Subject: Six-axis motion platform for our test rigs

Hello,

We are a start-up selling wave and vehicle motion tests for stabilised cameras and antennas. We need a compact Stewart platform: a top plate moved in six axes by six electrically driven legs. Pilot labs are waiting, so we want the first machines with them in five months, then about 60 a year.

The payload is 100 kg, with its centre of gravity up to 300 mm above the plate. From mid height, one motion at a time, we need 100 mm surge and sway, 70 mm heave, and 12 degrees roll, pitch and yaw, each way, at 250 mm/s and 25 degrees a second. Accelerations reach 0.5 g upward or 0.3 g sideways.

Lowered, it may stand 550 mm high, and it must fit a 950 mm square. Our lift takes 100 kg without payload. The floor frames have three M12 threads, equally spaced on an 800 mm circle. Our payload frames centre in a round 290 mm opening in a flat face; we will drill them to your fixing holes.

Labs are indoors, dusty, up to 40 °C. Supply is 220 V single phase, 2.9 kW. We buy the control cabinet separately; your motor leads should end in plugs. If power fails, the loaded platform must stay where it is. If software fails and any legs run to their ends at full speed, nothing may break or collide. It must find its own zero at switch-on with the payload aboard. Users must be able to grease it and change wearing drive parts with hand tools.

We aim for €10,000 a machine without cabinet, and at most €3,000 of special tooling. The builder is a general machine shop with a laser cutter and two fitters. It has no foundry or moulding equipment.

Regards,
Operations

## Design

**What one leg has to do**

The top plate, its joints and the rods add about 28 kg to the payload. At 1.5 g, with the platform lowered, a centred load gives 128 × 14.7 / 6 / 0.88 = 356 N a leg. The high centre of gravity, with sideways acceleration, raises the worst leg to an estimated 770 N. This is still to be tested.

I set the lower pivots 313 mm out and 130 mm apart at each corner, and the upper ones 273 mm out and 100 mm apart. Lowered, a leg is 417 mm between pivots and stands 62° above level. A stroke of 150 mm then gives 164 mm of heave. At mid height, 80 mm up, the rod is 72 mm out, with about 75 mm left each way. Sway of 100 mm takes it to 119 mm, and 12° of roll to 124 mm.

**Screw legs with the motor folded back**

Crank arms would make a low machine. But an 85 mm arm at 770 N needs 65 N m, so a 1.27 N m motor needs a reducer of about 50:1 with little backlash, six times over. A rolled 16 × 5 ball screw does the job at lower cost. Its nut has oversize balls to take out backlash.

A motor in line with the screw would replace the 52 mm belt box with 136 mm of motor. The leg grows to 501 mm, and with the same pivots the machine to about 570 mm, before any coupling. That breaks the 550 mm limit. So the motor lies beside the tube, 77.5 mm from the screw, driven by a 15 mm toothed belt at 1:1. The platform stands 476 mm high.

**Choosing the motor**

One newton metre gives 2π / 0.005 × 0.85 = 1,068 N. A 200 W motor of 0.64 N m gives 684 N, which is too little. Six of 750 W would ask for 4.5 kW. The 400 W size gives 1.27 N m and 1,357 N rated, and 3.81 N m and 4,070 N peak. The leg load takes 0.72 N m; with friction and rotor inertia I estimate 1.07 N m. At 3,000 rpm the rod moves at 250 mm/s. Heave at 250 mm/s needs 234 mm/s of the steepest leg, and 25° a second needs at most 121 mm/s.

A ball screw runs back under load, so each motor has a 1.5 N m spring-applied brake. It holds 1.5 × 2π / 0.005 = 1,885 N.

Two 7201 angular contact bearings carry the screw's thrust.

**Joints that survive any wrong pose**

The rated motions swing the joints little. Six legs at arbitrary stroke ends swing them much more: the upper rod comes within 50° of its joint's barrel. Ball rod ends tilt only about 15° each way. I use two crossing axes instead. An eye on a sealed needle bearing gives one, and a shaft in two preloaded 32004 taper roller bearings gives the other.

All twelve joints share every piece but the housing and the clevis or fork, which saves set-ups. At peak thrust the shaft bends most where it steps to 20 mm, 47 mm from the pivot: 4,070 × 47 / 785 = 244 MPa. That calls for quenched and tempered 42CrMo4. The sum leaves out the notch: the step is drawn without a fillet, so its radius and the fatigue stress there have to be settled before release. The housings, forks and clevises are C45.

Wedges tip the lower barrels by 10°. The parked joint then bends 62° instead of 71°, which leaves the belt box more room to swing past the barrel. The upper housings are cut back at the face and underneath for the fork, front cap and rod.

The rod is free to turn, since each end has only two axes. Each degree moves it 5 / 360 = 0.014 mm, which the controller corrects.

**Two plates, each with a hole**

The base is 7.94 mm S235 plate. Closing its central opening would add 14 kg and take the machine to 104 kg. It reaches 445 mm out at the corners to surround the floor bolts at 400 mm.

The top is 6.35 mm S355 plate with the 290 mm opening. One joint at peak thrust, 73 mm from the middle of its foot, bends and twists the 83 mm band to an estimated 260 MPa. S235 yields at 235 MPa, S355 at 355.

A separate pattern of payload holes would load the thin plate between the joints. Instead the payload uses the joints' 24 M6 holes, with longer screws and nuts, fitted one at a time. The load goes straight into the feet.

**A leg body from one section**

A year's 360 tubes use 86 m of section. Milling them from solid wastes metal and time, so the main special tool is an extrusion die. The 60 mm square section carries the pilots for the end screws and three faces of sensor slots. The shop saws it, squares the ends and bores it from 49 to 50 mm.

The belt box, lid, rear block and front cap are milled 6061, which keeps the legs light. The rod is C45 tube, ground and hard chromed to 35 mm. It runs in a bronze bush behind a wiper, and an acetal ring guides the piston. At full stroke the two guides are still 45 mm apart.

**Stops and zero**

An NBR bumper ends the inward stroke and a polyurethane ring the outward one. A full-speed hit outward with peak thrust behind it is estimated at 10 to 12 kN, against 14.6 kN for the thrust bearing.

All six legs run in slowly together with the inward pull limited to 0.8 N m, and each takes its zero from the rear bumper. No switches are needed.

**Leads**

Each motor has a power lead, which also feeds the brake, and an encoder lead. Both end in keyed plugs. Most hang free within the frame, so the cabinet cables need tying down on site.

**Building and greasing it**

The joints are built first, and the upper six are doweled and screwed to the top plate. Each leg is finished on the bench with its lower joint and wedge. With both plates on a stand, the legs slide in one at a time; each is pinned above and screwed to the base from below.

With the rod run out, taking out the tube's vent plug opens the way to grease the screw. For a belt, the user props the top plate, draws the leg's lower joint pin and swings the leg inward, then takes out four clevis screws and six box screws. The pin must go first: the clevis's pilot stands 2 mm into the belt box, and a braked leg between locked plates can't shorten to let it out. With one leg off, the other five can't keep the plate from dropping onto hands at the belt box. So three props are packed with each machine, and go in while it is parked and switched off. Each is two M16 studs 230 mm long, a 48 mm coupling nut and four plain nuts. One stud screws 7 mm into the base and the other 6 mm into the top plate, in tapped holes midway between each pair of upper joints, where about 44 mm is free between the forks. That leaves 462 - 223 - 224 = 15 mm between the studs, which the coupling bridges, and the plain nuts lock every thread. A motor plug that lies over one of the holes is moved aside first. The full 128 kg weighs 1,256 N. One prop alone, with a 13.55 mm core, would buckle only at π² × 210,000 × 1,655 / 462² = 16,000 N.

**Check against the brief**

- Payload of 100 kg at 300 mm, 0.5 g or 0.3 g: to be tested; estimated 1.07 N m against 1.27 rated.
- Travels: met by stroke, with 164 mm of heave against 140.
- Speeds: met; at most 234 mm/s of the legs' 250.
- Height: met, 476 mm.
- Floor area: met, 840 mm by about 790 with one loose lead over the front edge.
- Mass: met on estimate, 90 kg; weigh the first machine.
- Floor threads and payload opening: met.
- Dust and 40 °C: to be tested; joints sealed, rods wiped, guide ring given room to grow.
- Supply: 220 V met; 2.9 kW not shown. Six motors deliver 2,400 W at rated load, which leaves 500 W for all losses, still to be worked out from the drives' data. They draw about 22 A, where 2.9 kW at unity power factor is 13 A, so the buyer must say what current the supply can give. The draw in acceleration peaks is to be tested.
- Plugged leads: met.
- Power failure: met at rest on the estimated load, 1,885 N held against 770; stopping from full speed is to be tested.
- Runaway legs: to be tested. The least gap is an estimated 1.9 mm, or 0.7 mm with the bumpers squeezed, and side play in the eyes can take up to 0.4 mm more. That leaves 0.3 mm, so this stays open: machining tolerances and bending under peak thrust have to be added up, and the housings or belt boxes cut back further if they use it up.
- Finding zero under load: to be tested.
- Service: greasing met with hand tools. A belt change needs only hand tools and the three props packed with the machine; the room to swing a leg off its lower joint is to be tested. Changing a screw or its bearings on site is to be tested.
- Builder: no casting or moulding needed; the extruding, the hardening of the joint pins and the hard chroming must be bought in.
- Cost and tooling: not costed; quotes for the die, outside work and bought parts are needed first. Rolled screws, shared joints, laser-cut plates and a single die serve them.
- First machines in five months: to be tested. Catalogue drive parts help; the die is the item to order first.

design.py (build123d, millimetres) builds the pieces and their assembly, and ends with product, the parts list, where each made piece names the folder of its shop programs. Part 1 of 2:

FILE: design.py
"""Six-axis electric Stewart platform: six fold-back servo cylinders between two plates, on twelve barrel joints."""

from math import cos, degrees, pi, radians, sin, tan

from build123d import *


CLAMP_GAP = 0.4  # under a bearing cap's flange, so that its spigot clamps the rings whatever their width
DOWEL_GRIP, DOWEL_PLAY = 0.02, 0.03  # reamed under size where a dowel is pressed, over size where it slips
EDGE_BREAK = 0.5  # on the plates' cut edges and along the joints' feet

# ---------------------------------------------------------------- plates and pivots
BASE_CORNERS, TOP_CORNERS = (210, 330, 90), (150, 270, 30)
BASE_T = 7.94  # stock plate for 8
BASE_SIDE, BASE_CIRCLE, BASE_CORNER_R = 308, 890, 80
BASE_BAND, BASE_OPENING_R = 80, 150
ANCHOR_D, ANCHOR_OUT = 13.5, 400  # for M12 floor bolts, one between the wedges of each corner
TOP_T = 6.35  # stock plate for 6
TOP_SIDE, TOP_CORNER_R, TOP_OPENING = 228, 156, 290
TOP_HOLE_BREAK = 0.3  # at the tapped holes' mouths in the payload face
PROP_THREAD, PROP_PITCH, PROP_OUT = 16, 2, BASE_SIDE - BASE_BAND / 2  # M16 in both plates, for the props that hold them apart while a leg is off
LOWER_OUT, LOWER_APART, LOWER_Z, LOWER_RISE = 313, 130, BASE_T + 60, 10
UPPER_OUT, UPPER_APART, UPPER_Z = 273, 100, 435
STROKE, STROKE_OUT = 150, 2  # parked, the rods stand this far off their rear bumpers

# ---------------------------------------------------------------- barrel joint: z runs from the pivot along the barrel, the foot lies toward -y
BARREL_D, BARREL_FROM, BARREL_TO = 58, 39, 107
BARREL_MID = (BARREL_FROM + BARREL_TO) / 2
AXIS_HEIGHT, NECK_W, NECK_BLEND, FOOT_W, FOOT_T = 35, 53, 10, 92, 10
FOOT_ACROSS, FOOT_ALONG, FOOT_SINK = 75, 55, 6
FOOT_SCREWS = [(x * FOOT_ACROSS / 2, BARREL_MID + z * FOOT_ALONG / 2) for z in (-1, 1) for x in (-1, 1)]
FOOT_DOWELS = [(x * FOOT_ACROSS / 2, BARREL_MID) for x in (-1, 1)]
DOWEL_D, DOWEL_L, DOWEL_IN, FOOT_DOWEL_IN = 4, 10, 3.5, 7
DOWEL_SLOT = 2  # a foot's second dowel stands in a slot, so that their pitch may stray
TAPER_BORE, TAPER_D, TAPER_W, CUP_W = 20, 42, 15, 12  # bearing 32004 X
BARREL_EDGE = 1.5  # a lower barrel's rim is chamfered where the belt box swings past
NOSE_Z = 42  # an upper barrel's face stands back from its foot, to let the fork swing past
CHIN_Y, CHIN_R, CHIN_TO, CHIN_BEVEL = 24.5, 40, 64, 7  # its underside is eased by a flatter arc for the front cap, and bevelled for the rod
SEAL_BORE, SEAL_D, SEAL_W = 25, 32, 4  # sealing ring G 25 x 32 x 4
SEAL_SEAT_END = NOSE_Z + SEAL_W
CUP_SEAT, SPACER_L, CAGE_ROOM = 50, 18, 39  # the shoulders beside the cups stay clear of the cages
CONE_SEAT = CUP_SEAT + CUP_W - TAPER_W
CUPS_END = CUP_SEAT + 2 * CUP_W + SPACER_L
CONES_END = CUPS_END - CUP_W + TAPER_W
SHAFT_END, STEM_D, STEM_TO = 106, 22, 36
JOINT_NUT, SCREW_NUT = (20, 32, 9.6), (12, 21, 7.6)  # GUK locknuts: thread, outside, height; a KM4 locknut socket, 39.6 across, enters the barrel
COVER_Z, COVER_T, COVER_CIRCLE, COVER_THREAD_L = BARREL_TO + CLAMP_GAP, 3, 50, 9
COVER_SCREWS = [(COVER_CIRCLE / 2 * cos(radians(a)), COVER_CIRCLE / 2 * sin(radians(a))) for a in range(45, 360, 90)]
EYE_R, EYE_W, EYE_NECK = 17, 24, 18
NEEDLE_D, NEEDLE_W, PIN_D = 21, 20, 15  # sealed bearing HK1520 2RS
PIN_BAND = 0.01  # the pin is the needles' raceway, ground to 15 h6 and drawn at its smallest
NEEDLE_SEAT = NEEDLE_D - 0.04  # the drawn cup is held by its press fit alone
WASHER_D, WASHER_T, WASHER_SINK = 24, 1.5, 1.3  # a thrust washer lies in each face of the eye
EYE_PLAY = 0.4  # room for the scatter of washers, eye and cheeks; it lies along the pin, square to the leg's thrust
WASHER_SEAT = WASHER_D + 0.2
CHEEK_R, CHEEKS_W, CLEVIS_THROAT, FORK_THROAT = 17.5, 45, 23, 32
CHEEK_GAP = EYE_W + 2 * (WASHER_T - WASHER_SINK) + EYE_PLAY
PIN_L, PIN_HEAD_D, PIN_HEAD_T = 43.5, 22, 3
PIN_GROOVE_W, PIN_GROOVE_D, DOG_D, DOG_L, DOG_SCREW_L = 2.65, 11, 2.5, 2.25, 10  # for a dog point to ISO 4028
PIN_LOCK = (CHEEKS_W + CHEEK_GAP) / 4  # the set screw stands in the middle of the far cheek, square to the leg's thrust
CLEVIS_LOCKS, FORK_LOCKS = (1,), (-1, 1)  # the sides that are tapped for it; a fork serves either hand
WEDGE_L = 67
WEDGE_SCREWS = [(x, y) for y in (-14, 20) for x in (-20, 20)]  # countersunk, so they centre the wedge; from its middle, +y toward the pivot
WEDGE_THREAD_L = 8  # the foot's screws lean toward the wedge's thick end, so their holes are blind there
EARTH_AT, EARTH_THREAD_L = (10, WEDGE_L / 2, 9), 9.5  # M5 in a wedge's thick end, for the frame's earth lug
WEDGE_OUT = BARREL_MID * cos(radians(LOWER_RISE)) - AXIS_HEIGHT * sin(radians(LOWER_RISE))
WEDGE_H = LOWER_Z - BASE_T - BARREL_MID * sin(radians(LOWER_RISE)) - AXIS_HEIGHT * cos(radians(LOWER_RISE))
WEDGE_TOP = WEDGE_H + WEDGE_L / 2 * tan(radians(LOWER_RISE))

# ---------------------------------------------------------------- cylinder: z runs from the lower pivot along the leg, the motor lies toward +x
BOX_Z, BOX_H, BOX_FROM, BOX_TO, BOX_W, BOX_R = 33, 43, -35, 120, 82, 6
BOX_EDGE, BOX_HEEL = 1.5, 3  # chamfers round the floor and across its outer end, which swing past the next box and the barrel
BOX_WALL, BOX_END, BOX_FLOOR, POCKET_R = 11, 5, 10, 6.5
LID_Z, LID_T = BOX_Z + BOX_H, 9
BOX_SCREW_Y, BOX_SCREW_SINK = 34.5, 5.5
BOX_SCREWS = [(x, y * BOX_SCREW_Y) for x in (-27, 30, 96) for y in (-1, 1)]
BOX_DOWELS, LID_DOWEL_IN = [(0, BOX_SCREW_Y + 1), (63, -BOX_SCREW_Y - 1)], 5.5
CLEVIS_L, CLEVIS_W, CLEVIS_T = 60, 80, 8
CLEVIS_SCREWS = [(x * 17, y * BOX_SCREW_Y) for x in (-1, 1) for y in (-1, 1)]
CLEVIS_PILOT_D, CLEVIS_PILOT_H, CLEVIS_RECESS, CLEVIS_THREAD_L = 20, 2, 2.5, 14
BLOCK_Z, BLOCK_H = LID_Z + LID_T, 24
BLOCK_PILOT_D, BLOCK_PILOT_H, BLOCK_SPIGOT_H, BLOCK_BORE = 40, 2, 3, 26
TUBE_Z, TUBE_L, TUBE_W, TUBE_R = BLOCK_Z + BLOCK_H, 240, 60, 5
TUBE_CORE, TUBE_BORE, SPIGOT_D = 49, 50, 49.95  # the bore as extruded, and as fine-bored to H8
GUIDE_PLAY, TIP_PLAY = 0.18, 0.4  # the wear ring guides in the bored tube, with room to grow warm; the tip bush only stops whip, in the rod's raw bore
TIE_SQUARE, TIE_THREAD_L = 48, 18
TIES = [(x * TIE_SQUARE / 2, y * TIE_SQUARE / 2) for x in (-1, 1) for y in (-1, 1)]
SLOT_AT, SLOT_MOUTH, SLOT_W, SLOT_LIP, SLOT_DEPTH = 12, 3.5, 5, 1.5, 4.5
FLUTE_AT, FLUTE_R, FLUTE_DEPTH = 19.5, 2, 1.4
PORT_D, PORT_PITCH, PORT_Z = 10, 1, 110  # M10x1 for the vent plug, from the tube's lower end
VENT_HEAD_D, VENT_HEAD_H = 14, 5
CAP_Z, CAP_H, CAP_SINK, BOSS_D, BOSS_H, BOSS_EDGE = TUBE_Z + TUBE_L, 14, 6.2, 50, 4, 1
CAP_SPIGOT_H, CAP_BORE, BUSH_D, BUSH_L, WIPER_D, WIPER_W = 3, 36, 39, 15, 42, 4
FRONT_BUMPER_D, FRONT_BUMPER_BORE, FRONT_BUMPER_T = 43.5, 34.5, 10  # it fills 55 % of the room between rod and tube
REAR_BUMPER_BORE, REAR_BUMPER_T, BUMPER_NOTCH = 19, 8, 10.5  # it stands 5.25 proud of the nut screws' heads
ROD_D, ROD_BORE = 35, 25
FORK_BACK = 38
FORK_THREAD, FORK_THREAD_L, ROD_THREAD, ROD_THREAD_L, FINE = 27, 30, 32, 16, 1.5
JAM_SCREW, JAM_SCREW_L = (13.2, 7.6), FORK_BACK - FORK_THROAT
THRUST_BORE, THRUST_D, THRUST_W, THRUST_SEAT = 12, 32, 10, 5.5  # bearing 7201 B
THRUST_Z = BLOCK_Z + THRUST_SEAT
COLLAR_D, COLLAR_L = 18, 6
RETAINER_Z, RETAINER_T, RETAINER_CIRCLE, RETAINER_SINK = TUBE_Z + BLOCK_SPIGOT_H + CLAMP_GAP, 6, 40, 4.2
RETAINER_NOSE, RETAINER_THREAD_L = RETAINER_Z - THRUST_Z - 2 * THRUST_W, 10
RETAINER_SCREWS = [(RETAINER_CIRCLE / 2 * cos(radians(a)), RETAINER_CIRCLE / 2 * sin(radians(a))) for a in range(0, 360, 90)]
SCREW_D, LEAD, SCREW_TO, SEAT_D, TIP_L = 16, 5, 325, 10, 10  # the track runs on past the stroke, so that the nut clears the tip bush with the front bumper squeezed solid
SCREW_FLATS, SCREW_FLATS_L = 8, 6  # a spanner holds the screw here against its locknut
NUT_D, NUT_L, NUT_FLANGE_D, NUT_FLANGE_T, NUT_FLATS, NUT_CIRCLE = 28, 42, 48, 10, 40, 38  # ball nut to DIN 69051
NUT_ANGLES = (-45, 0, 45, 135, 180, 225)
NUT_SCREWS = [(NUT_CIRCLE / 2 * cos(radians(a)), NUT_CIRCLE / 2 * sin(radians(a))) for a in NUT_ANGLES]
NUT_Z = RETAINER_Z + RETAINER_T + REAR_BUMPER_T + STROKE_OUT
PISTON_Z, PISTON_D, RING_SEAT_D, RING_L, MAGNET_L = NUT_Z + NUT_FLANGE_T, 49, 46, 15, 4
PISTON_L = CAP_Z - CAP_SPIGOT_H - FRONT_BUMPER_T - (STROKE - STROKE_OUT) - PISTON_Z
PISTON_LOCK, RING_SLIT = PISTON_L - 8, 3.2
PISTON_FLATS, PISTON_FLATS_Z, PISTON_FLATS_L = 41, 21, 18  # for a spanner
TEETH, BELT_PITCH, BELT_L, BELT_W, BELT_BACK = 28, 5, 295, 15, 1.7  # HTD 5M
PULLEY_D, PULLEY_W, PULLEY_RIM_D, PULLEY_RIM_T, PULLEY_Z = 43.4, 21, 48, 2, 50.5
PULLEY_LOCK_R, TOOTH_DEPTH = 17, 2.15  # the set screws end below the teeth
MOTOR_X = (BELT_L - TEETH * BELT_PITCH) / 2
MOTOR_W, MOTOR_FLANGE_T, MOTOR_CIRCLE, MOTOR_L = 60, 6, 70, 132
DOME_D, DOME_FLAT, DOME_H, DOME_SCREWS_CIRCLE = 52, 30, 4, 55
MOTOR_PILOT_D, MOTOR_PILOT_H, MOTOR_SHAFT_D, MOTOR_SHAFT_L = 50, 3, 14, 30
MOTOR_HALF = MOTOR_CIRCLE / 2 * cos(radians(45))
MOTOR_SCREWS = [(x * MOTOR_HALF, y * MOTOR_HALF) for x in (-1, 1) for y in (-1, 1)]
TENSION_TRAVEL, MOTOR_SEAT_W = 3, MOTOR_PILOT_D + 0.1
NUT_BAR_L, NUT_BAR_W, NUT_BAR_T = 62, 9, 6.35
LID_SINK, RECESS_L, RECESS_W = 4, 70, 59.5  # nut bars and tie screws are sunk in the lid, 4 or more above the belt at its upper flange
POWER_COVER, ENCODER_COVER = (26, 29, 62, 40, 4), (22, 24, 104, 38, 10)  # width, length, lower end, its face from the motor's axis, upper corners' radius
GROMMET_D, GROMMET_L = 8, 4
POWER_OUTLET, ENCODER_OUTLET = (35, 5, POWER_COVER[2] - GROMMET_L), (34, -3, ENCODER_COVER[2])
MOTOR_KEY, SCREW_KEY = (5, 18, 3, 2.3), (3, 16, 1.8, 1.4)  # DIN 6885: width, length, depth in shaft, depth in hub
MOTOR_KEY_Z = -19  # its middle, from the motor's flange

# ---------------------------------------------------------------- motor leads, unplugged
LEAD_D, PLUG_L, PLUG_PITCH, PLUG_WALLS, HOOD_L, HOOD_SOCKET = 5.5, 23.7, 4.2, 1.4, 28, 6
POWER_PINS, ENCODER_PINS = (2, 3), (3, 3)  # across and high; two of the power plug's pins feed the brake
ENCODER_PLUG_W = ENCODER_PINS[0] * PLUG_PITCH + PLUG_WALLS
LYING = (POWER_PINS[1] * PLUG_PITCH + PLUG_WALLS) / 2
LEAD_SWINGS_ABOVE = 80  # higher up a lead moves with its cylinder, lower down it lies still
TAG_AT, TAG_TURN = (2, 0, 1, 0, 1, 2), (180, 0, 180, 180, 180, 180)  # the point of each power lead that carries its tag, and where the flag points
# For each leg: the points that the lead hangs through, where its plug begins, and the way the plug points.
POWER_LEADS = [
    ([(-196, 4, 129), (-213, 20, 93), (-218, 32, 55), (-216, 42, 20)], (-228, 25, LYING), (-0.5, -0.87, 0)),
    ([(-98, -157, 132), (-101, -157, 88), (-108, -178, 57), (-117, -201, 48), (-111, -232, 34)], (-99, -264, BASE_T + LYING), (0.2, -1, 0)),
    ([(72, -185, 148), (48, -237, 125), (43, -275, 85), (48, -304, 50)], (52, -322, 26), (0.2, -0.7, -0.7)),
    ([(165, -35, 140), (156, -65, 110), (160, -60, 45)], (178, -30, LYING), (0.4, 1, 0)),
    ([(85, 150, 120), (72, 132, 70), (76, 150, 20)], (90, 180, LYING), (0.4, 1, 0)),
    ([(-90, 150, 125), (-105, 144, 95), (-148, 178, 70), (-190, 180, 35)], (-218, 158, BASE_T + LYING), (-0.6, -0.8, 0)),
]
ENCODER_LEADS = {
    2: ([(-60, -145, 150), (-85, -110, 85), (-115, -85, 30)], (-145, -90, 9), (-0.8, -0.6, 0)),
    3: ([(58, -172, 175), (66, -190, 130), (85, -195, 75), (105, -165, 25)], (128, -140, 9), (0.8, 0.6, 0)),
    4: ([(158, -5, 175), (148, -55, 135), (150, -75, 70), (165, -78, 25)], (192, -62, 9), (0.6, 0.8, 0)),
    6: ([(-100, 128, 160), (-110, 140, 95), (-133, 137, 42)], (-155, 136, 9), (-0.75, -0.65, 0)),
}
# Legs 1 and 5 have theirs tucked between motor and tube; these points are the cylinder's own.
TUCKED_LEAD = ([(130, 5, 150), (128, 30, 112), (85, 44, 97), (42, 28, 95), (39, -15, 99)], (37, -50, 92), (0.1, -0.55, -0.83))

# metric screws: pitch, clearance hole, counterbore, head diameter, key
METRIC = {4: (0.7, 4.5, 7.5, 7, 3), 5: (0.8, 5.5, 9.5, 8.5, 4), 6: (1, 6.6, 10.5, 10, 5), 8: (1.25, 9, 15, 13, 5)}
COUNTERSINK_M8 = 17.92  # ISO 10642
LEAD_IN, PILOT_PLAY, REAM_ROOM = 0.5, 0.05, 0.6
UP, DOWN = (Align.CENTER, Align.CENTER, Align.MIN), (Align.CENTER, Align.CENTER, Align.MAX)


# ---------------------------------------------------------------- places
def corner_place(corner, out, aside, z):
    """A point given outward along a corner's radius and square to it."""
    return Vector(out, aside, z).rotate(Axis.Z, corner)


def axes(origin, z, y):
    return Plane(origin=origin, x_dir=y.cross(z), z_dir=z).location


class Leg:
    """The places of one leg's links. side -1 reaches for the top corner clockwise of its own, +1 for the other."""

    def __init__(self, number, corner, side):
        self.number, self.corner, self.side = number, corner, side
        self.lower = corner_place(corner, LOWER_OUT, side * LOWER_APART / 2, LOWER_Z)
        self.upper = corner_place(corner + 60 * side, UPPER_OUT, -side * UPPER_APART / 2, UPPER_Z)
        self.length, self.along = (self.upper - self.lower).length, (self.upper - self.lower).normalized()
        self.lower_barrel = corner_place(corner, cos(radians(LOWER_RISE)), 0, -sin(radians(LOWER_RISE)))
        self.upper_barrel = corner_place(corner + 60 * side, -1, 0, 0)
        self.lower_pin = self.lower_barrel.cross(self.along).normalized()
        self.upper_pin = self.upper_barrel.cross(self.along).normalized() * side
        self.wedge = Location(corner_place(corner, LOWER_OUT + WEDGE_OUT, side * LOWER_APART / 2, BASE_T), (0, 0, corner + 90))
        self.lower_housing = axes(self.lower, self.lower_barrel, corner_place(corner, sin(radians(LOWER_RISE)), 0, cos(radians(LOWER_RISE))))
        self.lower_shaft = axes(self.lower, self.lower_barrel, self.lower_pin)
        self.cylinder = axes(self.lower, self.along, self.lower_pin)
        self.motor = self.cylinder * Pos(MOTOR_X, 0, BLOCK_Z)
        self.rod = axes(self.lower, self.along, self.upper_pin)
        self.fork = axes(self.upper, self.along, self.upper_pin)
        self.upper_shaft = axes(self.upper, self.upper_barrel, self.upper_pin)
        self.upper_housing = axes(self.upper, self.upper_barrel, Vector(0, 0, -1))


LEGS = [Leg(2 * i + k + 1, corner, side) for i, corner in enumerate(BASE_CORNERS) for k, side in enumerate((-1, 1))]
ROD_Z = PISTON_Z + PISTON_L - ROD_THREAD_L
ROD_L = LEGS[0].length - FORK_BACK - ROD_Z
TOP_Z = UPPER_Z + AXIS_HEIGHT


def at(place, x=0, y=0, z=0):
    return tuple((place * Pos(x, y, z)).position)


def way(place, x=0, y=0, z=0):
    return tuple((place * Pos(x, y, z)).position - place.position)


BASE_SCREWS = [at(leg.wedge, x, y)[:2] for leg in LEGS for x, y in WEDGE_SCREWS]
TOP_SCREWS = [at(leg.upper_housing, x, 0, z)[:2] for leg in LEGS for x, z in FOOT_SCREWS]
TOP_DOWELS = [at(leg.upper_housing, x, 0, z)[:2] for leg in LEGS for x, z in FOOT_DOWELS]
PROP_HOLES = [tuple(corner_place(corner, PROP_OUT, 0, 0))[:2] for corner in TOP_CORNERS]
WEDGE_FACE = Location((0, 0, WEDGE_H), (LOWER_RISE, 0, 0))
WEDGE_THICK_HOLES, WEDGE_THIN_HOLES = ([(x, BARREL_MID - z) for x, z in row] for row in (FOOT_SCREWS[:2], FOOT_SCREWS[2:]))
EARTH_FACE = Location(EARTH_AT, (-90, 0, 0))


# ---------------------------------------------------------------- features
def chamfered(corners):
    """Corners (diameter, z) or (diameter, z, chamfer) of a turned outline, as plain (diameter, z) points."""
    points = []
    for before, here, after in zip(corners[-1:] + corners, corners, corners[1:] + corners[:1]):
        if len(here) == 2:
            points.append(here)
            continue
        for other in (before, after):
            step = Vector((other[0] - here[0]) / 2, other[1] - here[1]).normalized() * here[2]
            points.append((here[0] + 2 * step.X, here[1] + step.Y))
    return points


def half_section(corners):
    """The face that is revolved about z."""
    return Face(Wire.make_polygon([(d / 2, 0, z) for d, z in chamfered(list(corners))]))


def spigot(d, root, tip):
    return half_section([(0, root), (d, root), (d, tip, LEAD_IN), (0, tip)])


def sink(d, depth, lead_in=0):
    """A flat-bottomed hole into -z at the current locations."""
    Cylinder(d / 2, depth, align=DOWN, mode=Mode.SUBTRACT)
    if lead_in:
        Cone(d / 2, d / 2 + lead_in, lead_in, align=DOWN, mode=Mode.SUBTRACT)


def tapped(size, depth):
    """A blind tapped hole, drilled three pitches deeper than its thread."""
    pitch = METRIC[size][0]
    sink(size, depth)
    sink(size - pitch, depth + 3 * pitch)


def reamed(d, depth):
    """A blind dowel hole, drilled a little deeper than the reamer goes."""
    sink(d, depth)
    sink(round(d) - 0.2, depth + REAM_ROOM)


def counterbored(size, depth, through):
    sink(METRIC[size][1], through)
    sink(METRIC[size][2], depth)


def spanner_flats(d, across, z, length):
    """Two flats, square to x, from z upward."""
    with BuildSketch(Plane.XY.offset(z), mode=Mode.PRIVATE) as flats:
        with GridLocations(across + d, 0, 2, 1):
            Rectangle(d, d)
    extrude(flats.sketch, length, mode=Mode.SUBTRACT)


def beneath(z, points=((0, 0),)):
    return [Pos(x, y, z) * Rot(180, 0, 0) for x, y in points]


def above(z, points=((0, 0),)):
    return [Pos(x, y, z) for x, y in points]


def turned(corners):
    with BuildPart() as piece:
        revolve(half_section(corners), Axis.Z)
    return piece.part


def flat_ring(outside, bore, thickness):
    with BuildPart() as piece:
        with BuildSketch():
            Circle(outside / 2)
            Circle(bore / 2, mode=Mode.SUBTRACT)
        extrude(amount=thickness)
    return piece.part


def ring(outside, bore, length, edge=0.3):
    return [(bore, 0, edge), (outside, 0, edge), (outside, length, edge), (bore, length, edge)]


# ---------------------------------------------------------------- plates
def base_outline():
    with BuildSketch(mode=Mode.PRIVATE) as plate:
        RegularPolygon(BASE_SIDE, 3, major_radius=False, rotation=BASE_CORNERS[0])
        Circle(BASE_CIRCLE / 2, mode=Mode.INTERSECT)
        fillet(plate.vertices(), BASE_CORNER_R)
        with BuildSketch(mode=Mode.SUBTRACT) as opening:
            RegularPolygon(BASE_SIDE - BASE_BAND, 3, major_radius=False, rotation=BASE_CORNERS[0])
            fillet(opening.vertices(), BASE_OPENING_R)
        with PolarLocations(ANCHOR_OUT, 3, start_angle=BASE_CORNERS[0]):
            Circle(ANCHOR_D / 2, mode=Mode.SUBTRACT)
    return plate.sketch


def top_outline():
    with BuildSketch(mode=Mode.PRIVATE) as plate:
        RegularPolygon(TOP_SIDE, 3, major_radius=False, rotation=TOP_CORNERS[0])
        fillet(plate.vertices(), TOP_CORNER_R)
        Circle(TOP_OPENING / 2, mode=Mode.SUBTRACT)
    return plate.sketch


def make_base_ring():
    with BuildPart() as base:
        extrude(base_outline(), BASE_T, dir=(0, 0, 1))
        chamfer(base.faces().filter_by(Axis.Z).edges(), EDGE_BREAK)
        with Locations(*beneath(0, BASE_SCREWS)):
            sink(METRIC[8][1], BASE_T, (COUNTERSINK_M8 - METRIC[8][1]) / 2)
        with Locations(*beneath(0, PROP_HOLES)):
            sink(PROP_THREAD, BASE_T)
    return base.part


def make_top_plate():
    """A payload centres in the opening. It is held by nuts on longer foot screws, which are put in one at a time."""
    with BuildPart() as top:
        extrude(top_outline(), TOP_T, dir=(0, 0, 1))
        chamfer(top.faces().filter_by(Axis.Z).edges(), EDGE_BREAK)
        with Locations(*above(TOP_T, TOP_SCREWS)):
            sink(6, TOP_T, TOP_HOLE_BREAK)
        with Locations(*above(TOP_T, PROP_HOLES)):
            sink(PROP_THREAD, TOP_T, TOP_HOLE_BREAK)
        with Locations(*beneath(0, TOP_DOWELS)):
            sink(DOWEL_D - DOWEL_GRIP, DOWEL_IN)
    return top.part


def make_wedge():
    """Tips a lower barrel toward its leg. The thick end, +y, faces the pivot."""
    with BuildPart() as wedge:
        with BuildSketch(Plane.YZ):
            Polygon((-WEDGE_L / 2, 0), (WEDGE_L / 2, 0), (WEDGE_L / 2, WEDGE_TOP), (-WEDGE_L / 2, 2 * WEDGE_H - WEDGE_TOP), align=None)
        extrude(amount=FOOT_W / 2, both=True)
        with Locations(*beneath(0, WEDGE_SCREWS)):
            sink(8, WEDGE_TOP)
        with Locations(*[WEDGE_FACE * Pos(x, y) for x, y in WEDGE_THIN_HOLES]):
            sink(6, WEDGE_H)
        with Locations(*[WEDGE_FACE * Pos(x, y) for x, y in WEDGE_THICK_HOLES]):
            tapped(6, WEDGE_THREAD_L)
        with Locations(*[WEDGE_FACE * Pos(x, BARREL_MID - z) for x, z in FOOT_DOWELS]):
            reamed(DOWEL_D - DOWEL_GRIP, DOWEL_IN)
        with Locations(EARTH_FACE):
            tapped(5, EARTH_THREAD_L)
    return wedge.part


# ---------------------------------------------------------------- barrel joint
def housing_outline():
    with BuildSketch(mode=Mode.PRIVATE) as end:
        Circle(BARREL_D / 2)
        Rectangle(NECK_W, AXIS_HEIGHT, align=(Align.CENTER, Align.MAX))
        fillet(end.vertices().filter_by_position(Axis.Y, FOOT_T - AXIS_HEIGHT, -1), NECK_BLEND)
        with Locations((0, -AXIS_HEIGHT)):
            Rectangle(FOOT_W, FOOT_T, align=(Align.CENTER, Align.MIN))
        corners = end.vertices().group_by(Axis.X)
        chamfer(corners[0] + corners[-1], EDGE_BREAK)
    return end.sketch


def on_foot(points, height):
    return [Pos(x, height - AXIS_HEIGHT, z) * Rot(-90, 0, 0) for x, z in points]


def barrel_on_foot(face):
    """What the lower and the upper housing share; the barrel begins at z = face."""
    with BuildPart() as housing:
        extrude(housing_outline().moved(Pos(0, 0, BARREL_FROM)), BARREL_TO - BARREL_FROM, dir=(0, 0, 1))
        if face > BARREL_FROM:
            with Locations((0, FOOT_T - AXIS_HEIGHT, face)):
                Box(FOOT_W, BARREL_D, face, align=(Align.CENTER, Align.MIN, Align.MAX), mode=Mode.SUBTRACT)
        with Locations(*above(BARREL_TO)):
            sink(TAPER_D, BARREL_TO - CUP_SEAT, LEAD_IN)
            sink(CAGE_ROOM, BARREL_TO - SEAL_SEAT_END)
        with Locations(*beneath(face)):
            sink(SEAL_D, SEAL_SEAT_END - face, LEAD_IN)
        with Locations(*above(BARREL_TO, COVER_SCREWS)):
            tapped(4, COVER_THREAD_L)
        with Locations(*on_foot(FOOT_SCREWS, FOOT_T)):
            counterbored(6, FOOT_SINK, FOOT_T)
        hole, slot = (place * Rot(180, 0, 0) for place in on_foot(FOOT_DOWELS, 0))
        with Locations(hole):
            reamed(DOWEL_D + DOWEL_PLAY, FOOT_DOWEL_IN)
        with BuildSketch(slot):
            SlotCenterToCenter(DOWEL_SLOT, DOWEL_D + DOWEL_PLAY)
        extrude(amount=-FOOT_DOWEL_IN, mode=Mode.SUBTRACT)
        mouths = housing.faces().sort_by(Axis.Y)[0].inner_wires().edges()
        chamfer(mouths.filter_by_position(Axis.Z, BARREL_MID - DOWEL_D, BARREL_MID + DOWEL_D), LEAD_IN)
    return housing.part


def make_joint_housing():
    """The lower one. The chamfer on its rim runs out down both sides of the neck."""
    rim = half_section([(BARREL_D - 2 * BARREL_EDGE, BARREL_FROM), (BARREL_D + 2, BARREL_FROM), (BARREL_D + 2, BARREL_FROM + BARREL_EDGE + 1)])
    with BuildPart() as housing:
        add(barrel_on_foot(BARREL_FROM))
        revolve(rim, Axis.Z, 180, mode=Mode.SUBTRACT)
        for side in (rim, rim.rotate(Axis.Z, 180)):
            extrude(side, AXIS_HEIGHT - FOOT_T - 1, dir=(0, -1, 0), mode=Mode.SUBTRACT)
    return housing.part


def make_upper_housing():
    """Its chin lets the rod swing to 46 degrees from the barrel; the stroke ends ask for 50."""
    chin = half_section([(2 * (CHIN_R - CHIN_BEVEL), NOSE_Z), (2 * CHIN_R + BARREL_D, NOSE_Z), (2 * CHIN_R + BARREL_D, CHIN_TO), (2 * CHIN_R, CHIN_TO), (2 * CHIN_R, NOSE_Z + CHIN_BEVEL)])
    centre = (0, CHIN_Y - CHIN_R, 0)
    with BuildPart() as housing:
        add(barrel_on_foot(NOSE_Z))
        revolve(chin.moved(Pos(centre)), Axis(centre, (0, 0, 1)), 180, mode=Mode.SUBTRACT)
    return housing.part


COVER_SPIGOT = COVER_Z - CUPS_END
COVER = [(0, 0), (CAGE_ROOM, 0), (CAGE_ROOM, -COVER_SPIGOT), (TAPER_D - PILOT_PLAY, -COVER_SPIGOT, LEAD_IN), (TAPER_D - PILOT_PLAY, 0),
         (BARREL_D, 0, 0.3), (BARREL_D, COVER_T, 0.5), (0, COVER_T)]


def make_joint_cover():
    """Its spigot clamps both cups against the housing's shoulder."""
    with BuildPart() as cover:
        revolve(half_section(COVER), Axis.Z)
        with Locations(*above(COVER_T, COVER_SCREWS)):
            sink(METRIC[4][1], COVER_T)
    return cover.part


SHAFT_RELIEF = CONES_END - 2.5
SHANK = [(STEM_D, EYE_NECK), (STEM_D, STEM_TO - 1.5), (SEAL_BORE, STEM_TO), (SEAL_BORE, CONE_SEAT, 1), (TAPER_BORE, CONE_SEAT),
         (TAPER_BORE, SHAFT_RELIEF), (TAPER_BORE - 1.6, SHAFT_RELIEF), (TAPER_BORE - 1.6, SHAFT_RELIEF + 2), (TAPER_BORE, SHAFT_RELIEF + 2),
         (TAPER_BORE, SHAFT_END, 0.8)]


def eye_outline():
    with BuildSketch(mode=Mode.PRIVATE) as eye:
        Circle(EYE_R)
        with Locations((0, EYE_NECK)):
            Rectangle(EYE_W, 1, align=(Align.CENTER, Align.MAX))
        make_hull()
    return eye.sketch


def on_eye(y):
    return [Pos(0, side * y) * Rot(-90 * side, 0, 0) for side in (-1, 1)]


def make_joint_shaft():
    """Eye for a needle bearing and two thrust washers, seal land, journal and locknut thread M20x1; from quenched and tempered bar."""
    with BuildPart() as shaft:
        revolve(half_section([(0, EYE_NECK), *SHANK, (0, SHAFT_END)]), Axis.Z)
        extrude(Plane.XZ * eye_outline(), EYE_W / 2, both=True)
        with Locations(*on_eye(EYE_W / 2)):
            sink(WASHER_SEAT, WASHER_SINK)
        with Locations(*on_eye(EYE_W / 2 - WASHER_SINK)):
            sink(NEEDLE_SEAT, EYE_W / 2, LEAD_IN)
    return shaft.part


CUP_SPACER = ring(TAPER_D - 0.1, 36, SPACER_L)


def make_cup_spacer():
    return turned(CUP_SPACER)


PIN_SHANK, PIN_ROOT_R = PIN_D - PIN_BAND, 0.6
PIN_GROOVE = CHEEKS_W / 2 + PIN_LOCK - PIN_GROOVE_W / 2
PIN = [(0, -PIN_HEAD_T), (PIN_HEAD_D, -PIN_HEAD_T, 0.8), (PIN_HEAD_D, 0), (PIN_SHANK, 0), (PIN_SHANK, PIN_GROOVE), (PIN_GROOVE_D, PIN_GROOVE),
       (PIN_GROOVE_D, PIN_GROOVE + PIN_GROOVE_W), (PIN_SHANK, PIN_GROOVE + PIN_GROOVE_W), (PIN_SHANK, PIN_L, LEAD_IN), (0, PIN_L)]


def make_joint_pin():
    """The needles run on its shank; the set screw's dog point stands 2 deep in the groove."""
    with BuildPart() as pin:
        revolve(half_section(PIN), Axis.Z)
        fillet(pin.edges().filter_by(GeomType.CIRCLE).filter_by_position(Axis.Z, 0, 0).sort_by(SortBy.RADIUS)[0], PIN_ROOT_R)
    return pin.part


def cheek_outline(back):
    """Round about the pivot, square at y = back."""
    with BuildSketch(mode=Mode.PRIVATE) as cheek:
        Circle(CHEEK_R)
        with Locations((0, back / 2)):
            Rectangle(2 * CHEEK_R, abs(back))
    return cheek.sketch


def on_cheek(side, x):
    return Pos(side * x, PIN_LOCK) * Rot(0, 90 * side, 0)


def pin_holes(sides):
    """Pin bore through both cheeks, and the tapped holes for its set screw."""
    with Locations(*on_eye(CHEEKS_W / 2)):
        sink(PIN_D, CHEEKS_W / 2, LEAD_IN)
    with Locations(*[on_cheek(side, CHEEK_R) for side in sides]):
        sink(4, CHEEK_R)


def make_clevis():
    with BuildPart() as clevis:
        extrude(Plane.XZ * cheek_outline(BOX_Z - CLEVIS_T), CHEEKS_W / 2, both=True)
        with Locations((0, 0, CLEVIS_THROAT)):
            Box(2 * CHEEK_R, CHEEK_GAP, CLEVIS_THROAT + CHEEK_R, align=DOWN, mode=Mode.SUBTRACT)
        pin_holes(CLEVIS_LOCKS)
        with Locations((0, 0, BOX_Z)):
            Box(CLEVIS_L, CLEVIS_W, CLEVIS_T, align=DOWN)
        revolve(spigot(CLEVIS_PILOT_D - PILOT_PLAY, BOX_Z, BOX_Z + CLEVIS_PILOT_H), Axis.Z)
        with Locations(*above(BOX_Z, CLEVIS_SCREWS)):
            sink(METRIC[6][1], CLEVIS_T)
    return clevis.part


THREAD_RELIEF = 3.15
FORK_STUD = [(FORK_THREAD, -FORK_BACK - FORK_THREAD_L, 1.2), (FORK_THREAD, -FORK_BACK - THREAD_RELIEF), (FORK_THREAD - 2.4, -FORK_BACK - THREAD_RELIEF), (FORK_THREAD - 2.4, -FORK_BACK)]


def make_fork():
    """Screws into the rod; a jam screw under the eye bears on the rod's end. The deep throat clears the joint shaft's stem."""
    with BuildPart() as fork:
        extrude(Plane.XZ * cheek_outline(-FORK_BACK), CHEEKS_W / 2, both=True)
        with Locations((0, 0, -FORK_THROAT)):
            Box(2 * CHEEK_R, CHEEK_GAP, FORK_THROAT + CHEEK_R, align=UP, mode=Mode.SUBTRACT)
        pin_holes(FORK_LOCKS)
        revolve(half_section([(0, -FORK_BACK - FORK_THREAD_L), *FORK_STUD, (0, -FORK_BACK)]), Axis.Z)
        with Locations(*above(-FORK_THROAT, [JAM_SCREW])):
            sink(4, JAM_SCREW_L)
    return fork.part


# ---------------------------------------------------------------- belt box
def box_outline(end=0, side=0, radius=BOX_R):
    with BuildSketch(mode=Mode.PRIVATE) as box:
        with Locations(((BOX_FROM + BOX_TO) / 2, 0)):
            RectangleRounded(BOX_TO - BOX_FROM - 2 * end, BOX_W - 2 * side, radius)
    return box.sketch


def make_belt_box():
    with BuildPart() as box:
        extrude(box_outline(), BOX_H)
        chamfer(box.edges().group_by(Axis.Z)[0], BOX_EDGE)
        with BuildSketch(Plane.XZ):
            Polygon((BOX_FROM, 0), (BOX_FROM + BOX_HEEL, 0), (BOX_FROM, BOX_HEEL), align=None)
        extrude(amount=BOX_W / 2, both=True, mode=Mode.SUBTRACT)
        extrude(box_outline(BOX_END, BOX_WALL, POCKET_R).moved(Pos(0, 0, BOX_FLOOR)), BOX_H, mode=Mode.SUBTRACT)
        with Locations(*beneath(0, BOX_SCREWS)):
            counterbored(5, BOX_SCREW_SINK, BOX_H)
        with Locations(*beneath(0, CLEVIS_SCREWS)):
            tapped(6, CLEVIS_THREAD_L)
        with Locations(*beneath(0)):
            sink(CLEVIS_PILOT_D, CLEVIS_RECESS, LEAD_IN)
        with Locations(*above(BOX_H, BOX_DOWELS)):
            reamed(DOWEL_D - DOWEL_GRIP, DOWEL_L / 2)
    return box.part


def recess_outline():
    with BuildSketch(mode=Mode.PRIVATE) as recess:
        with Locations((MOTOR_X, 0)):
            RectangleRounded(RECESS_L, RECESS_W, POCKET_R)
    return recess.sketch


def make_belt_box_lid():
    """Carries the rear block and the motor, which slides in slots to tension the belt to 90 N a run: peak torque pulls 171 N."""
    with BuildPart() as lid:
        extrude(box_outline(), LID_T)
        with BuildSketch():
            with Locations((MOTOR_X, 0)):
                SlotCenterToCenter(TENSION_TRAVEL, MOTOR_SEAT_W)
                with Locations(*MOTOR_SCREWS):
                    SlotCenterToCenter(TENSION_TRAVEL, METRIC[5][1])
        extrude(amount=LID_T, mode=Mode.SUBTRACT)
        extrude(recess_outline(), LID_SINK, mode=Mode.SUBTRACT)
        with Locations(*above(LID_T)):
            sink(BLOCK_PILOT_D, LID_T, LEAD_IN)
        with Locations(*beneath(0, TIES)):
            counterbored(6, LID_SINK, LID_T)
        with Locations(*above(LID_T, BOX_SCREWS)):
            sink(5, LID_T, LEAD_IN)
        with Locations(*beneath(0, BOX_DOWELS)):
            reamed(DOWEL_D + DOWEL_PLAY, LID_DOWEL_IN)
    return lid.part


def nut_bar_outline():
    with BuildSketch(mode=Mode.PRIVATE) as bar:
        SlotOverall(NUT_BAR_L, NUT_BAR_W)
    return bar.sketch


NUT_BAR_HOLES = [(-MOTOR_HALF, 0), (MOTOR_HALF, 0)]


def make_nut_bar():
    """Takes two motor screws, and slides with them in the lid's recess."""
    with BuildPart() as bar:
        extrude(nut_bar_outline(), NUT_BAR_T)
        with Locations(*above(NUT_BAR_T, NUT_BAR_HOLES)):
            sink(5, NUT_BAR_T)
    return bar.part


# ---------------------------------------------------------------- cylinder
def square_outline():
    with BuildSketch(mode=Mode.PRIVATE) as square:
        RectangleRounded(TUBE_W, TUBE_W, TUBE_R)
    return square.sketch


def make_rear_block():
    top = BLOCK_H + BLOCK_SPIGOT_H
    with BuildPart() as block:
        extrude(square_outline(), BLOCK_H)
        revolve(spigot(SPIGOT_D, BLOCK_H, top), Axis.Z)
        revolve(spigot(BLOCK_PILOT_D - PILOT_PLAY, 0, -BLOCK_PILOT_H), Axis.Z)
        with Locations(*above(top)):
            sink(THRUST_D, top - THRUST_SEAT, LEAD_IN)
            sink(BLOCK_BORE, top + BLOCK_PILOT_H)
        with Locations(*above(top, RETAINER_SCREWS)):
            tapped(4, RETAINER_THREAD_L)
        with Locations(*above(BLOCK_H, TIES)):
            sink(METRIC[6][1], BLOCK_H)
    return block.part


RETAINER = [(BLOCK_BORE, -RETAINER_NOSE), (THRUST_D - 0.1, -RETAINER_NOSE, 0.3), (THRUST_D - 0.1, 0), (TUBE_BORE - 0.4, 0, 0.3), (TUBE_BORE - 0.4, RETAINER_T, 0.3),
            (COLLAR_D + 1, RETAINER_T, 0.3), (COLLAR_D + 1, 0), (BLOCK_BORE, 0)]


def make_bearing_retainer():
    with BuildPart() as retainer:
        revolve(half_section(RETAINER), Axis.Z)
        with Locations(*above(RETAINER_T, RETAINER_SCREWS)):
            counterbored(4, RETAINER_SINK, RETAINER_T)
    return retainer.part


COLLAR = ring(COLLAR_D, THRUST_BORE + 0.05, COLLAR_L)


def make_screw_collar():
    return turned(COLLAR)


def tube_section():
    """Sensor slots on three faces, two flutes on all four, and four screw ports."""
    with BuildSketch(mode=Mode.PRIVATE) as section:
        RectangleRounded(TUBE_W, TUBE_W, TUBE_R)
        with PolarLocations(TUBE_W / 2, 3, start_angle=-90, angular_range=270):
            with Locations((0, -SLOT_AT), (0, SLOT_AT)):
                Rectangle(2 * SLOT_DEPTH, SLOT_MOUTH, mode=Mode.SUBTRACT)
                with Locations((-(SLOT_LIP + SLOT_DEPTH) / 2, 0)):
                    RectangleRounded(SLOT_DEPTH - SLOT_LIP, SLOT_W, 0.5, mode=Mode.SUBTRACT)
        with PolarLocations(TUBE_W / 2 + FLUTE_R - FLUTE_DEPTH, 4):
            with Locations((0, -FLUTE_AT), (0, FLUTE_AT)):
                Circle(FLUTE_R, mode=Mode.SUBTRACT)
        Circle(TUBE_CORE / 2, mode=Mode.SUBTRACT)
        with Locations(*TIES):
            Circle((6 - METRIC[6][0]) / 2, mode=Mode.SUBTRACT)
    return section.sketch


def make_tube():
    with BuildPart() as tube:
        extrude(tube_section(), TUBE_L, dir=(0, 0, 1))
        with Locations(*beneath(0), *above(TUBE_L)):
            sink(TUBE_BORE, TUBE_L / 2, LEAD_IN)
        with Locations(*beneath(0, TIES), *above(TUBE_L, TIES)):
            sink(6, TIE_THREAD_L)
        with Locations(Pos(0, -TUBE_W / 2, PORT_Z) * Rot(90, 0, 0)):
            sink(PORT_D, TUBE_W / 4)
    return tube.part


def make_front_cap():
    top = CAP_H + BOSS_H
    with BuildPart() as cap:
        extrude(square_outline(), CAP_H)
        revolve(half_section([(0, CAP_H), (BOSS_D, CAP_H), (BOSS_D, top, BOSS_EDGE), (0, top)]), Axis.Z)
        revolve(spigot(SPIGOT_D, 0, -CAP_SPIGOT_H), Axis.Z)
        with Locations(*beneath(-CAP_SPIGOT_H)):
            sink(BUSH_D, BUSH_L, LEAD_IN)
            sink(CAP_BORE, CAP_SPIGOT_H + top)
        with Locations(*above(top)):
            sink(WIPER_D, WIPER_W, LEAD_IN)
        with Locations(*above(CAP_H, TIES)):
            counterbored(6, CAP_SINK, CAP_H)
    return cap.part


ROD_BUSH = ring(BUSH_D + 0.08, ROD_D + 0.1, BUSH_L, LEAD_IN)  # pressing closes its bore by 0.06


def make_rod_bush():
    return turned(ROD_BUSH)


FRONT_BUMPER = ring(FRONT_BUMPER_D, FRONT_BUMPER_BORE, FRONT_BUMPER_T, LEAD_IN)


def make_front_bumper():
    """Polyurethane, 95 Shore A, 2.4 kN/mm; it grips the rod and rides on the piston. It has room to bulge for 4.5 of squeeze.
    Full speed (3.9 J) with peak thrust behind it takes 4.1 at most, at 10 to 12 kN; the thrust bearing bears 14.6."""
    return turned(FRONT_BUMPER)


def make_rear_bumper():
    """90 Shore A, on the ball nut's flange and notched for its screws. Peak thrust squeezes it 1.7, and 3.7 from full speed."""
    with BuildPart() as bumper:
        with BuildSketch():
            Circle(NUT_FLANGE_D / 2)
            Rectangle(NUT_FLANGE_D, NUT_FLATS, mode=Mode.INTERSECT)
            Circle(REAR_BUMPER_BORE / 2, mode=Mode.SUBTRACT)
            with Locations(*[Rot(0, 0, a) * Pos(NUT_FLANGE_D / 2, 0) for a in NUT_ANGLES]):
                SlotCenterToCenter(NUT_FLANGE_D - NUT_CIRCLE, BUMPER_NOTCH, mode=Mode.SUBTRACT)
        extrude(amount=REAR_BUMPER_T)
    return bumper.part


PISTON_RELIEF = PISTON_L - ROD_THREAD_L - 1.5
PISTON_OUTSIDE = [(RING_SEAT_D, 0, 0.3), (RING_SEAT_D, RING_L + MAGNET_L), (PISTON_D, RING_L + MAGNET_L), (PISTON_D, PISTON_L, LEAD_IN)]
PISTON_INSIDE = [(ROD_THREAD, PISTON_L, 0.3), (ROD_THREAD, PISTON_RELIEF + THREAD_RELIEF), (ROD_THREAD + 0.4, PISTON_RELIEF + THREAD_RELIEF), (ROD_THREAD + 0.4, PISTON_RELIEF),
                 (NUT_D + 0.03, PISTON_RELIEF), (NUT_D + 0.03, 0, LEAD_IN)]

def make_piston():
    """One spanner on its flats and one on the fork draw both of the rod's threads to 80 N m."""
    with BuildPart() as piston:
        revolve(half_section(PISTON_OUTSIDE + PISTON_INSIDE), Axis.Z)
        spanner_flats(PISTON_D, PISTON_FLATS, PISTON_FLATS_Z, PISTON_FLATS_L)
        with Locations(*beneath(0, NUT_SCREWS)):
            tapped(5, 12)
        with Locations(Pos(0, PISTON_D / 2, PISTON_LOCK) * Rot(-90, 0, 0)):
            sink(4, PISTON_D / 2)
    return piston.part


WEAR_RING = ring(TUBE_BORE - GUIDE_PLAY, RING_SEAT_D + 0.02, RING_L - 0.2)
TIP_BUSH = ring(ROD_BORE - TIP_PLAY, SEAT_D + 0.1, TIP_L - 0.2, LEAD_IN)


def make_wear_ring():
    """The slit lets it grow when warm, and lets air past the piston."""
    with BuildPart() as band:
        revolve(half_section(WEAR_RING), Axis.Z)
        Box(TUBE_BORE, RING_SLIT, RING_L, align=(Align.MIN, Align.CENTER, Align.MIN), mode=Mode.SUBTRACT)
    return band.part


def make_tip_bush():
    return turned(TIP_BUSH)


ROD_GROUND = ROD_D - 0.07  # 35 f7 under 20 microns of chrome
ROD_RELIEF = ROD_L - FORK_THREAD_L - 1
ROD_OUTSIDE = [(ROD_THREAD, 0, 1.2), (ROD_THREAD, ROD_THREAD_L - THREAD_RELIEF), (ROD_THREAD - 2.4, ROD_THREAD_L - THREAD_RELIEF), (ROD_THREAD - 2.4, ROD_THREAD_L),
               (ROD_GROUND, ROD_THREAD_L), (ROD_GROUND, ROD_L, LEAD_IN)]
ROD_INSIDE = [(FORK_THREAD, ROD_L, 0.3), (FORK_THREAD, ROD_RELIEF), (FORK_THREAD + 0.4, ROD_RELIEF), (FORK_THREAD + 0.4, ROD_RELIEF - THREAD_RELIEF),
              (ROD_BORE, ROD_RELIEF - THREAD_RELIEF), (ROD_BORE, 0, LEAD_IN)]


def make_rod():
    return turned(ROD_OUTSIDE + ROD_INSIDE)


# ---------------------------------------------------------------- bought parts
def hex_socket(key, depth, z):
    extrude(Face(Wire.make_polygon([Vector(key / 3**0.5, 0, z).rotate(Axis.Z, a) for a in range(0, 360, 60)])), depth, dir=(0, 0, -1), mode=Mode.SUBTRACT)


def make_cap_screw(size, length):
    head, key = METRIC[size][3:]
    with BuildPart() as screw:
        revolve(half_section([(0, -length), (size, -length, size / 10), (size, 0), (head, 0), (head, size, size / 12), (0, size)]), Axis.Z)
        hex_socket(key, 0.55 * size, size)
    return screw.part


def make_countersunk_screw(length):
    with BuildPart() as screw:
        revolve(half_section([(0, -length), (8, -length, 0.8), (8, 4 - COUNTERSINK_M8 / 2), (COUNTERSINK_M8, 0), (0, 0)]), Axis.Z)
        hex_socket(METRIC[8][4], 3.5, 0)
    return screw.part


def make_set_screw(length):
    with BuildPart() as screw:
        revolve(half_section([(0, -length), (4, -length, 0.48), (4, 0), (0, 0)]), Axis.Z)
        hex_socket(2, 2.3, 0)
    return screw.part


def make_dog_screw():
    tip, shoulder = -DOG_SCREW_L, DOG_L - DOG_SCREW_L
    with BuildPart() as screw:
        revolve(half_section([(0, tip), (DOG_D, tip), (DOG_D, shoulder), (4, shoulder, 0.48), (4, 0), (0, 0)]), Axis.Z)
        hex_socket(2, 2.3, 0)
    return screw.part


def make_button_screw(length):
    with BuildPart() as screw:
        revolve(half_section([(0, -length), (5, -length, 0.6), (5, 0), (9.5, 0), (9.5, 0.4), (8.6, 1.1), (3.8, 2.75), (0, 2.75)]), Axis.Z)
        hex_socket(3, 1.6, 2.75)
    return screw.part


def make_dowel(d, length):
    return turned([(0, 0), (d, 0, 0.4), (d, length, 0.4), (0, length)])


def make_vent_plug():
    """Lets the tube breathe as the rod runs out; taken out, it opens the way to grease the screw."""
    with BuildPart() as plug:
        revolve(half_section([(3, -4.5), (PORT_D, -4.5, 0.6), (PORT_D, 0), (VENT_HEAD_D, 0), (VENT_HEAD_D, VENT_HEAD_H, 0.5), (3, VENT_HEAD_H)]), Axis.Z)
        hex_socket(5, 4, VENT_HEAD_H)
    return plug.part


def make_taper_cone():
    """Inner ring with its rollers; the back face lies at z = 0."""
    return turned([(TAPER_BORE, 0, 0.6), (28, 0), (35.5, 1), (36.5, TAPER_W - CUP_W), (38.4, TAPER_W - CUP_W + 0.5), (32.9, TAPER_W - 0.5), (26, TAPER_W), (TAPER_BORE, TAPER_W, 0.3)])


def make_taper_cup():
    return turned([(38.7, TAPER_W - CUP_W), (TAPER_D, TAPER_W - CUP_W, 0.3), (TAPER_D, TAPER_W, 0.6), (32.7, TAPER_W)])


def make_thrust_inner():
    return turned([(THRUST_BORE, 0, 0.3), (19, 0), (19, 3), (22, 5), (19, 7), (19, THRUST_W), (THRUST_BORE, THRUST_W, 0.3)])


def make_thrust_outer():
    return turned([(25, 0), (THRUST_D, 0, 0.3), (THRUST_D, THRUST_W, 0.3), (25, THRUST_W), (25, 9), (19.06, 9), (19.06, 7), (22.06, 5), (19.06, 3), (19.06, 1), (25, 1)])


def make_needle_bearing():
    return turned([(PIN_D + 0.02, 0), (NEEDLE_D, 0, 0.5), (NEEDLE_D, NEEDLE_W, 0.5), (PIN_D + 0.02, NEEDLE_W)])


def make_thrust_washer():
    return flat_ring(WASHER_D, PIN_D + 0.1, WASHER_T)


def make_lip_seal(bore, outside, width):
    return turned([(bore + 1.5, 0), (outside, 0, 0.3), (outside, width, 0.3), (outside - 2, width), (outside - 2, 1.5), (bore + 3, 1.5), (bore + 3, width - 0.5), (bore, width - 1), (bore, width - 2)])


def make_locknut(thread, outside, height):
    with BuildPart() as nut:
        revolve(half_section(ring(outside, thread, height, 0.5)), Axis.Z)
        with PolarLocations(outside / 2, 4):
            Box(4, 4, height, align=UP, mode=Mode.SUBTRACT)
    return nut.part


def make_magnet():
    return flat_ring(PISTON_D, RING_SEAT_D + 0.1, MAGNET_L)


def make_clip():
    with BuildPart() as clip:
        with BuildSketch():
            Circle(8)
            Circle(4, mode=Mode.SUBTRACT)
            Rectangle(8, 6.6, align=(Align.MIN, Align.CENTER), mode=Mode.SUBTRACT)
        extrude(amount=1)
    return clip.part


def key_plane(shaft, key, z):
    """The floor of a keyway that opens toward +y."""
    return Plane(origin=(0, shaft / 2 - key[2], z), x_dir=(0, 0, 1), z_dir=(0, 1, 0))


def make_key(key):
    with BuildPart() as piece:
        with BuildSketch():
            SlotOverall(key[1], key[0])
        extrude(amount=key[0])
    return piece.part


PULLEY_MID = PULLEY_Z + PULLEY_W / 2
SCREW_FROM = THRUST_Z + 2 * THRUST_W + COLLAR_L


def make_ball_screw():
    """Spanner flats, pulley seat, locknut thread M12x1, journal, ball track, tip journal with a clip groove. The track is left plain"""
    end, tip = PULLEY_Z - SCREW_FLATS_L, SCREW_TO + TIP_L
    with BuildPart() as screw:
        revolve(half_section([(0, end), (SEAT_D, end, LEAD_IN), (SEAT_D, PULLEY_Z + PULLEY_W), (THRUST_BORE, PULLEY_Z + PULLEY_W, 0.3), (THRUST_BORE, SCREW_FROM),
                              (SCREW_D, SCREW_FROM), (SCREW_D, SCREW_TO, LEAD_IN), (SEAT_D, SCREW_TO), (SEAT_D, tip), (8, tip), (8, tip + 1.05), (SEAT_D, tip + 1.05),
                              (SEAT_D, tip + 4, LEAD_IN), (0, tip + 4)]), Axis.Z)
        spanner_flats(SEAT_D, SCREW_FLATS, end, SCREW_FLATS_L)
        with BuildSketch(key_plane(SEAT_D, SCREW_KEY, PULLEY_MID)):
            SlotOverall(SCREW_KEY[1], SCREW_KEY[0])
        extrude(amount=SCREW_KEY[0], mode=Mode.SUBTRACT)
    return screw.part


def make_ball_nut():
    with BuildPart() as nut:
        revolve(half_section([(SCREW_D + 0.05, 0), (NUT_FLANGE_D, 0, 0.3), (NUT_FLANGE_D, NUT_FLANGE_T), (NUT_D, NUT_FLANGE_T), (NUT_D, NUT_L, LEAD_IN), (SCREW_D + 0.05, NUT_L)]), Axis.Z)
        Box(NUT_FLANGE_D, NUT_FLATS, NUT_L, align=UP, mode=Mode.INTERSECT)
        with Locations(*beneath(0, NUT_SCREWS)):
            sink(METRIC[5][1], NUT_FLANGE_T)
    return nut.part


def make_pulley(bore, key, flanged):
    """Keyway toward +y, set screw toward +x. The motor's has no flanges, so that the belt slides on over it."""
    with BuildPart() as pulley:
        with BuildSketch():
            Circle(PULLEY_D / 2)
            with PolarLocations(PULLEY_D / 2, TEETH):
                SlotCenterToCenter(1.1, 3.2, mode=Mode.SUBTRACT)
        extrude(amount=PULLEY_W)
        if flanged:
            with Locations((0, 0, 0), (0, 0, PULLEY_W - PULLEY_RIM_T)):
                Cylinder(PULLEY_RIM_D / 2, PULLEY_RIM_T, align=UP)
        with Locations(*above(PULLEY_W)):
            sink(bore, PULLEY_W, 0.3)
        Box(key[0], bore / 2 + key[3], PULLEY_W, align=(Align.CENTER, Align.MIN, Align.MIN), mode=Mode.SUBTRACT)
        with Locations(Pos(PULLEY_D / 2, 0, PULLEY_W / 2) * Rot(0, 90, 0)):
            sink(4, PULLEY_D / 2)
    return pulley.part


def make_belt():
    """It has 59 teeth; only those on the two free runs are drawn"""
    with BuildPart() as belt:
        with BuildSketch():
            with Locations((MOTOR_X / 2, 0)):
                SlotCenterToCenter(MOTOR_X, PULLEY_D + 2 * BELT_BACK)
                SlotCenterToCenter(MOTOR_X, PULLEY_D, mode=Mode.SUBTRACT)
                with GridLocations(BELT_PITCH, PULLEY_D - 1, 12, 2):
                    Circle(1.5)
        extrude(amount=BELT_W / 2, both=True)
    return belt.part


def motor_section(width):
    """A square with its corners cleared for the screw heads and their key."""
    with BuildSketch(mode=Mode.PRIVATE) as section:
        Rectangle(width, width)
        with PolarLocations(MOTOR_CIRCLE / 2 + 5, 4, start_angle=45):
            SlotCenterToCenter(10, 10, mode=Mode.SUBTRACT)
    return section.sketch


def sunk_screws(places, depth):
    """The motor's own small screws, each head in its recess."""
    with Locations(*places):
        sink(6, depth)
        with Locations((0, 0, -depth)):
            Cylinder(2.25, 2, align=UP)
            with Locations((0, 0, 2)):
                sink(2, 1)


def make_motor_case():
    """Flange at z = 0: front shield, ribbed stator, rear shield with the brake, encoder cap with its dome, and the covers of the two leads."""
    with BuildPart() as motor:
        with BuildSketch():
            RectangleRounded(MOTOR_W, MOTOR_W, 4)
        extrude(amount=MOTOR_FLANGE_T)
        for width, low, high in ((58, MOTOR_FLANGE_T, 20), (57, 20, 86), (58, 86, 98), (53, 98, 99), (55, 99, MOTOR_L)):
            extrude(motor_section(width).moved(Pos(0, 0, low)), high - low, dir=(0, 0, 1))
        with BuildSketch(Plane.XY.offset(20)):
            with PolarLocations(28.8, 4):
                with Locations((0, -14), (0, 14)):
                    Circle(1.1)
        extrude(amount=66, mode=Mode.SUBTRACT)
        with BuildSketch(Plane.XZ):
            with BuildLine():
                dome = Polyline((DOME_D / 2, MOTOR_L), (0, MOTOR_L), (0, MOTOR_L + DOME_H), (DOME_FLAT / 2, MOTOR_L + DOME_H))
                TangentArc(dome @ 1, dome @ 0, tangent=(1, 0))
            make_face()
        revolve(axis=Axis.Z)
        sunk_screws([Rot(0, 0, a) * Pos(DOME_SCREWS_CIRCLE / 2, 0, MOTOR_L + DOME_H) for a in range(45, 360, 90)], DOME_H + 4)
        revolve(spigot(MOTOR_PILOT_D, 0, -MOTOR_PILOT_H), Axis.Z)
        for width, length, low, face, top_r in (POWER_COVER, ENCODER_COVER):
            with BuildSketch(Plane.YZ.offset(face)) as cover:
                with Locations((0, low + length / 2)):
                    Rectangle(width, length)
                fillet(cover.vertices().group_by(Axis.Y)[0], 3)
                fillet(cover.vertices().group_by(Axis.Y)[-1], top_r)
            extrude(amount=26 - face)
            sunk_screws([Pos(face, side * (width / 2 - 4), low + top_r + 1) * Rot(0, 90, 0) for side in (-1, 1)], 2.5)
        with Locations(POWER_OUTLET):
            Cylinder(GROMMET_D / 2, GROMMET_L, align=UP)
        with Locations(*above(MOTOR_FLANGE_T, MOTOR_SCREWS)):
            sink(METRIC[5][1], MOTOR_FLANGE_T)
        with Locations(*beneath(-MOTOR_PILOT_H)):
            sink(MOTOR_SHAFT_D + 0.05, MOTOR_PILOT_H + 90)
        with Locations(*beneath(22)):
            sink(30.1, 60)
    return motor.part


def make_motor_rotor():
    with BuildPart() as rotor:
        revolve(half_section([(0, -MOTOR_SHAFT_L), (MOTOR_SHAFT_D, -MOTOR_SHAFT_L, LEAD_IN), (MOTOR_SHAFT_D, 22.05), (29, 22.05), (29, 81.95), (MOTOR_SHAFT_D, 81.95),
                              (MOTOR_SHAFT_D, 89), (0, 89)]), Axis.Z)
        with BuildSketch(key_plane(MOTOR_SHAFT_D, MOTOR_KEY, MOTOR_KEY_Z)):
            SlotOverall(MOTOR_KEY[1], MOTOR_KEY[0])
        extrude(amount=MOTOR_KEY[0], mode=Mode.SUBTRACT)
    return rotor.part
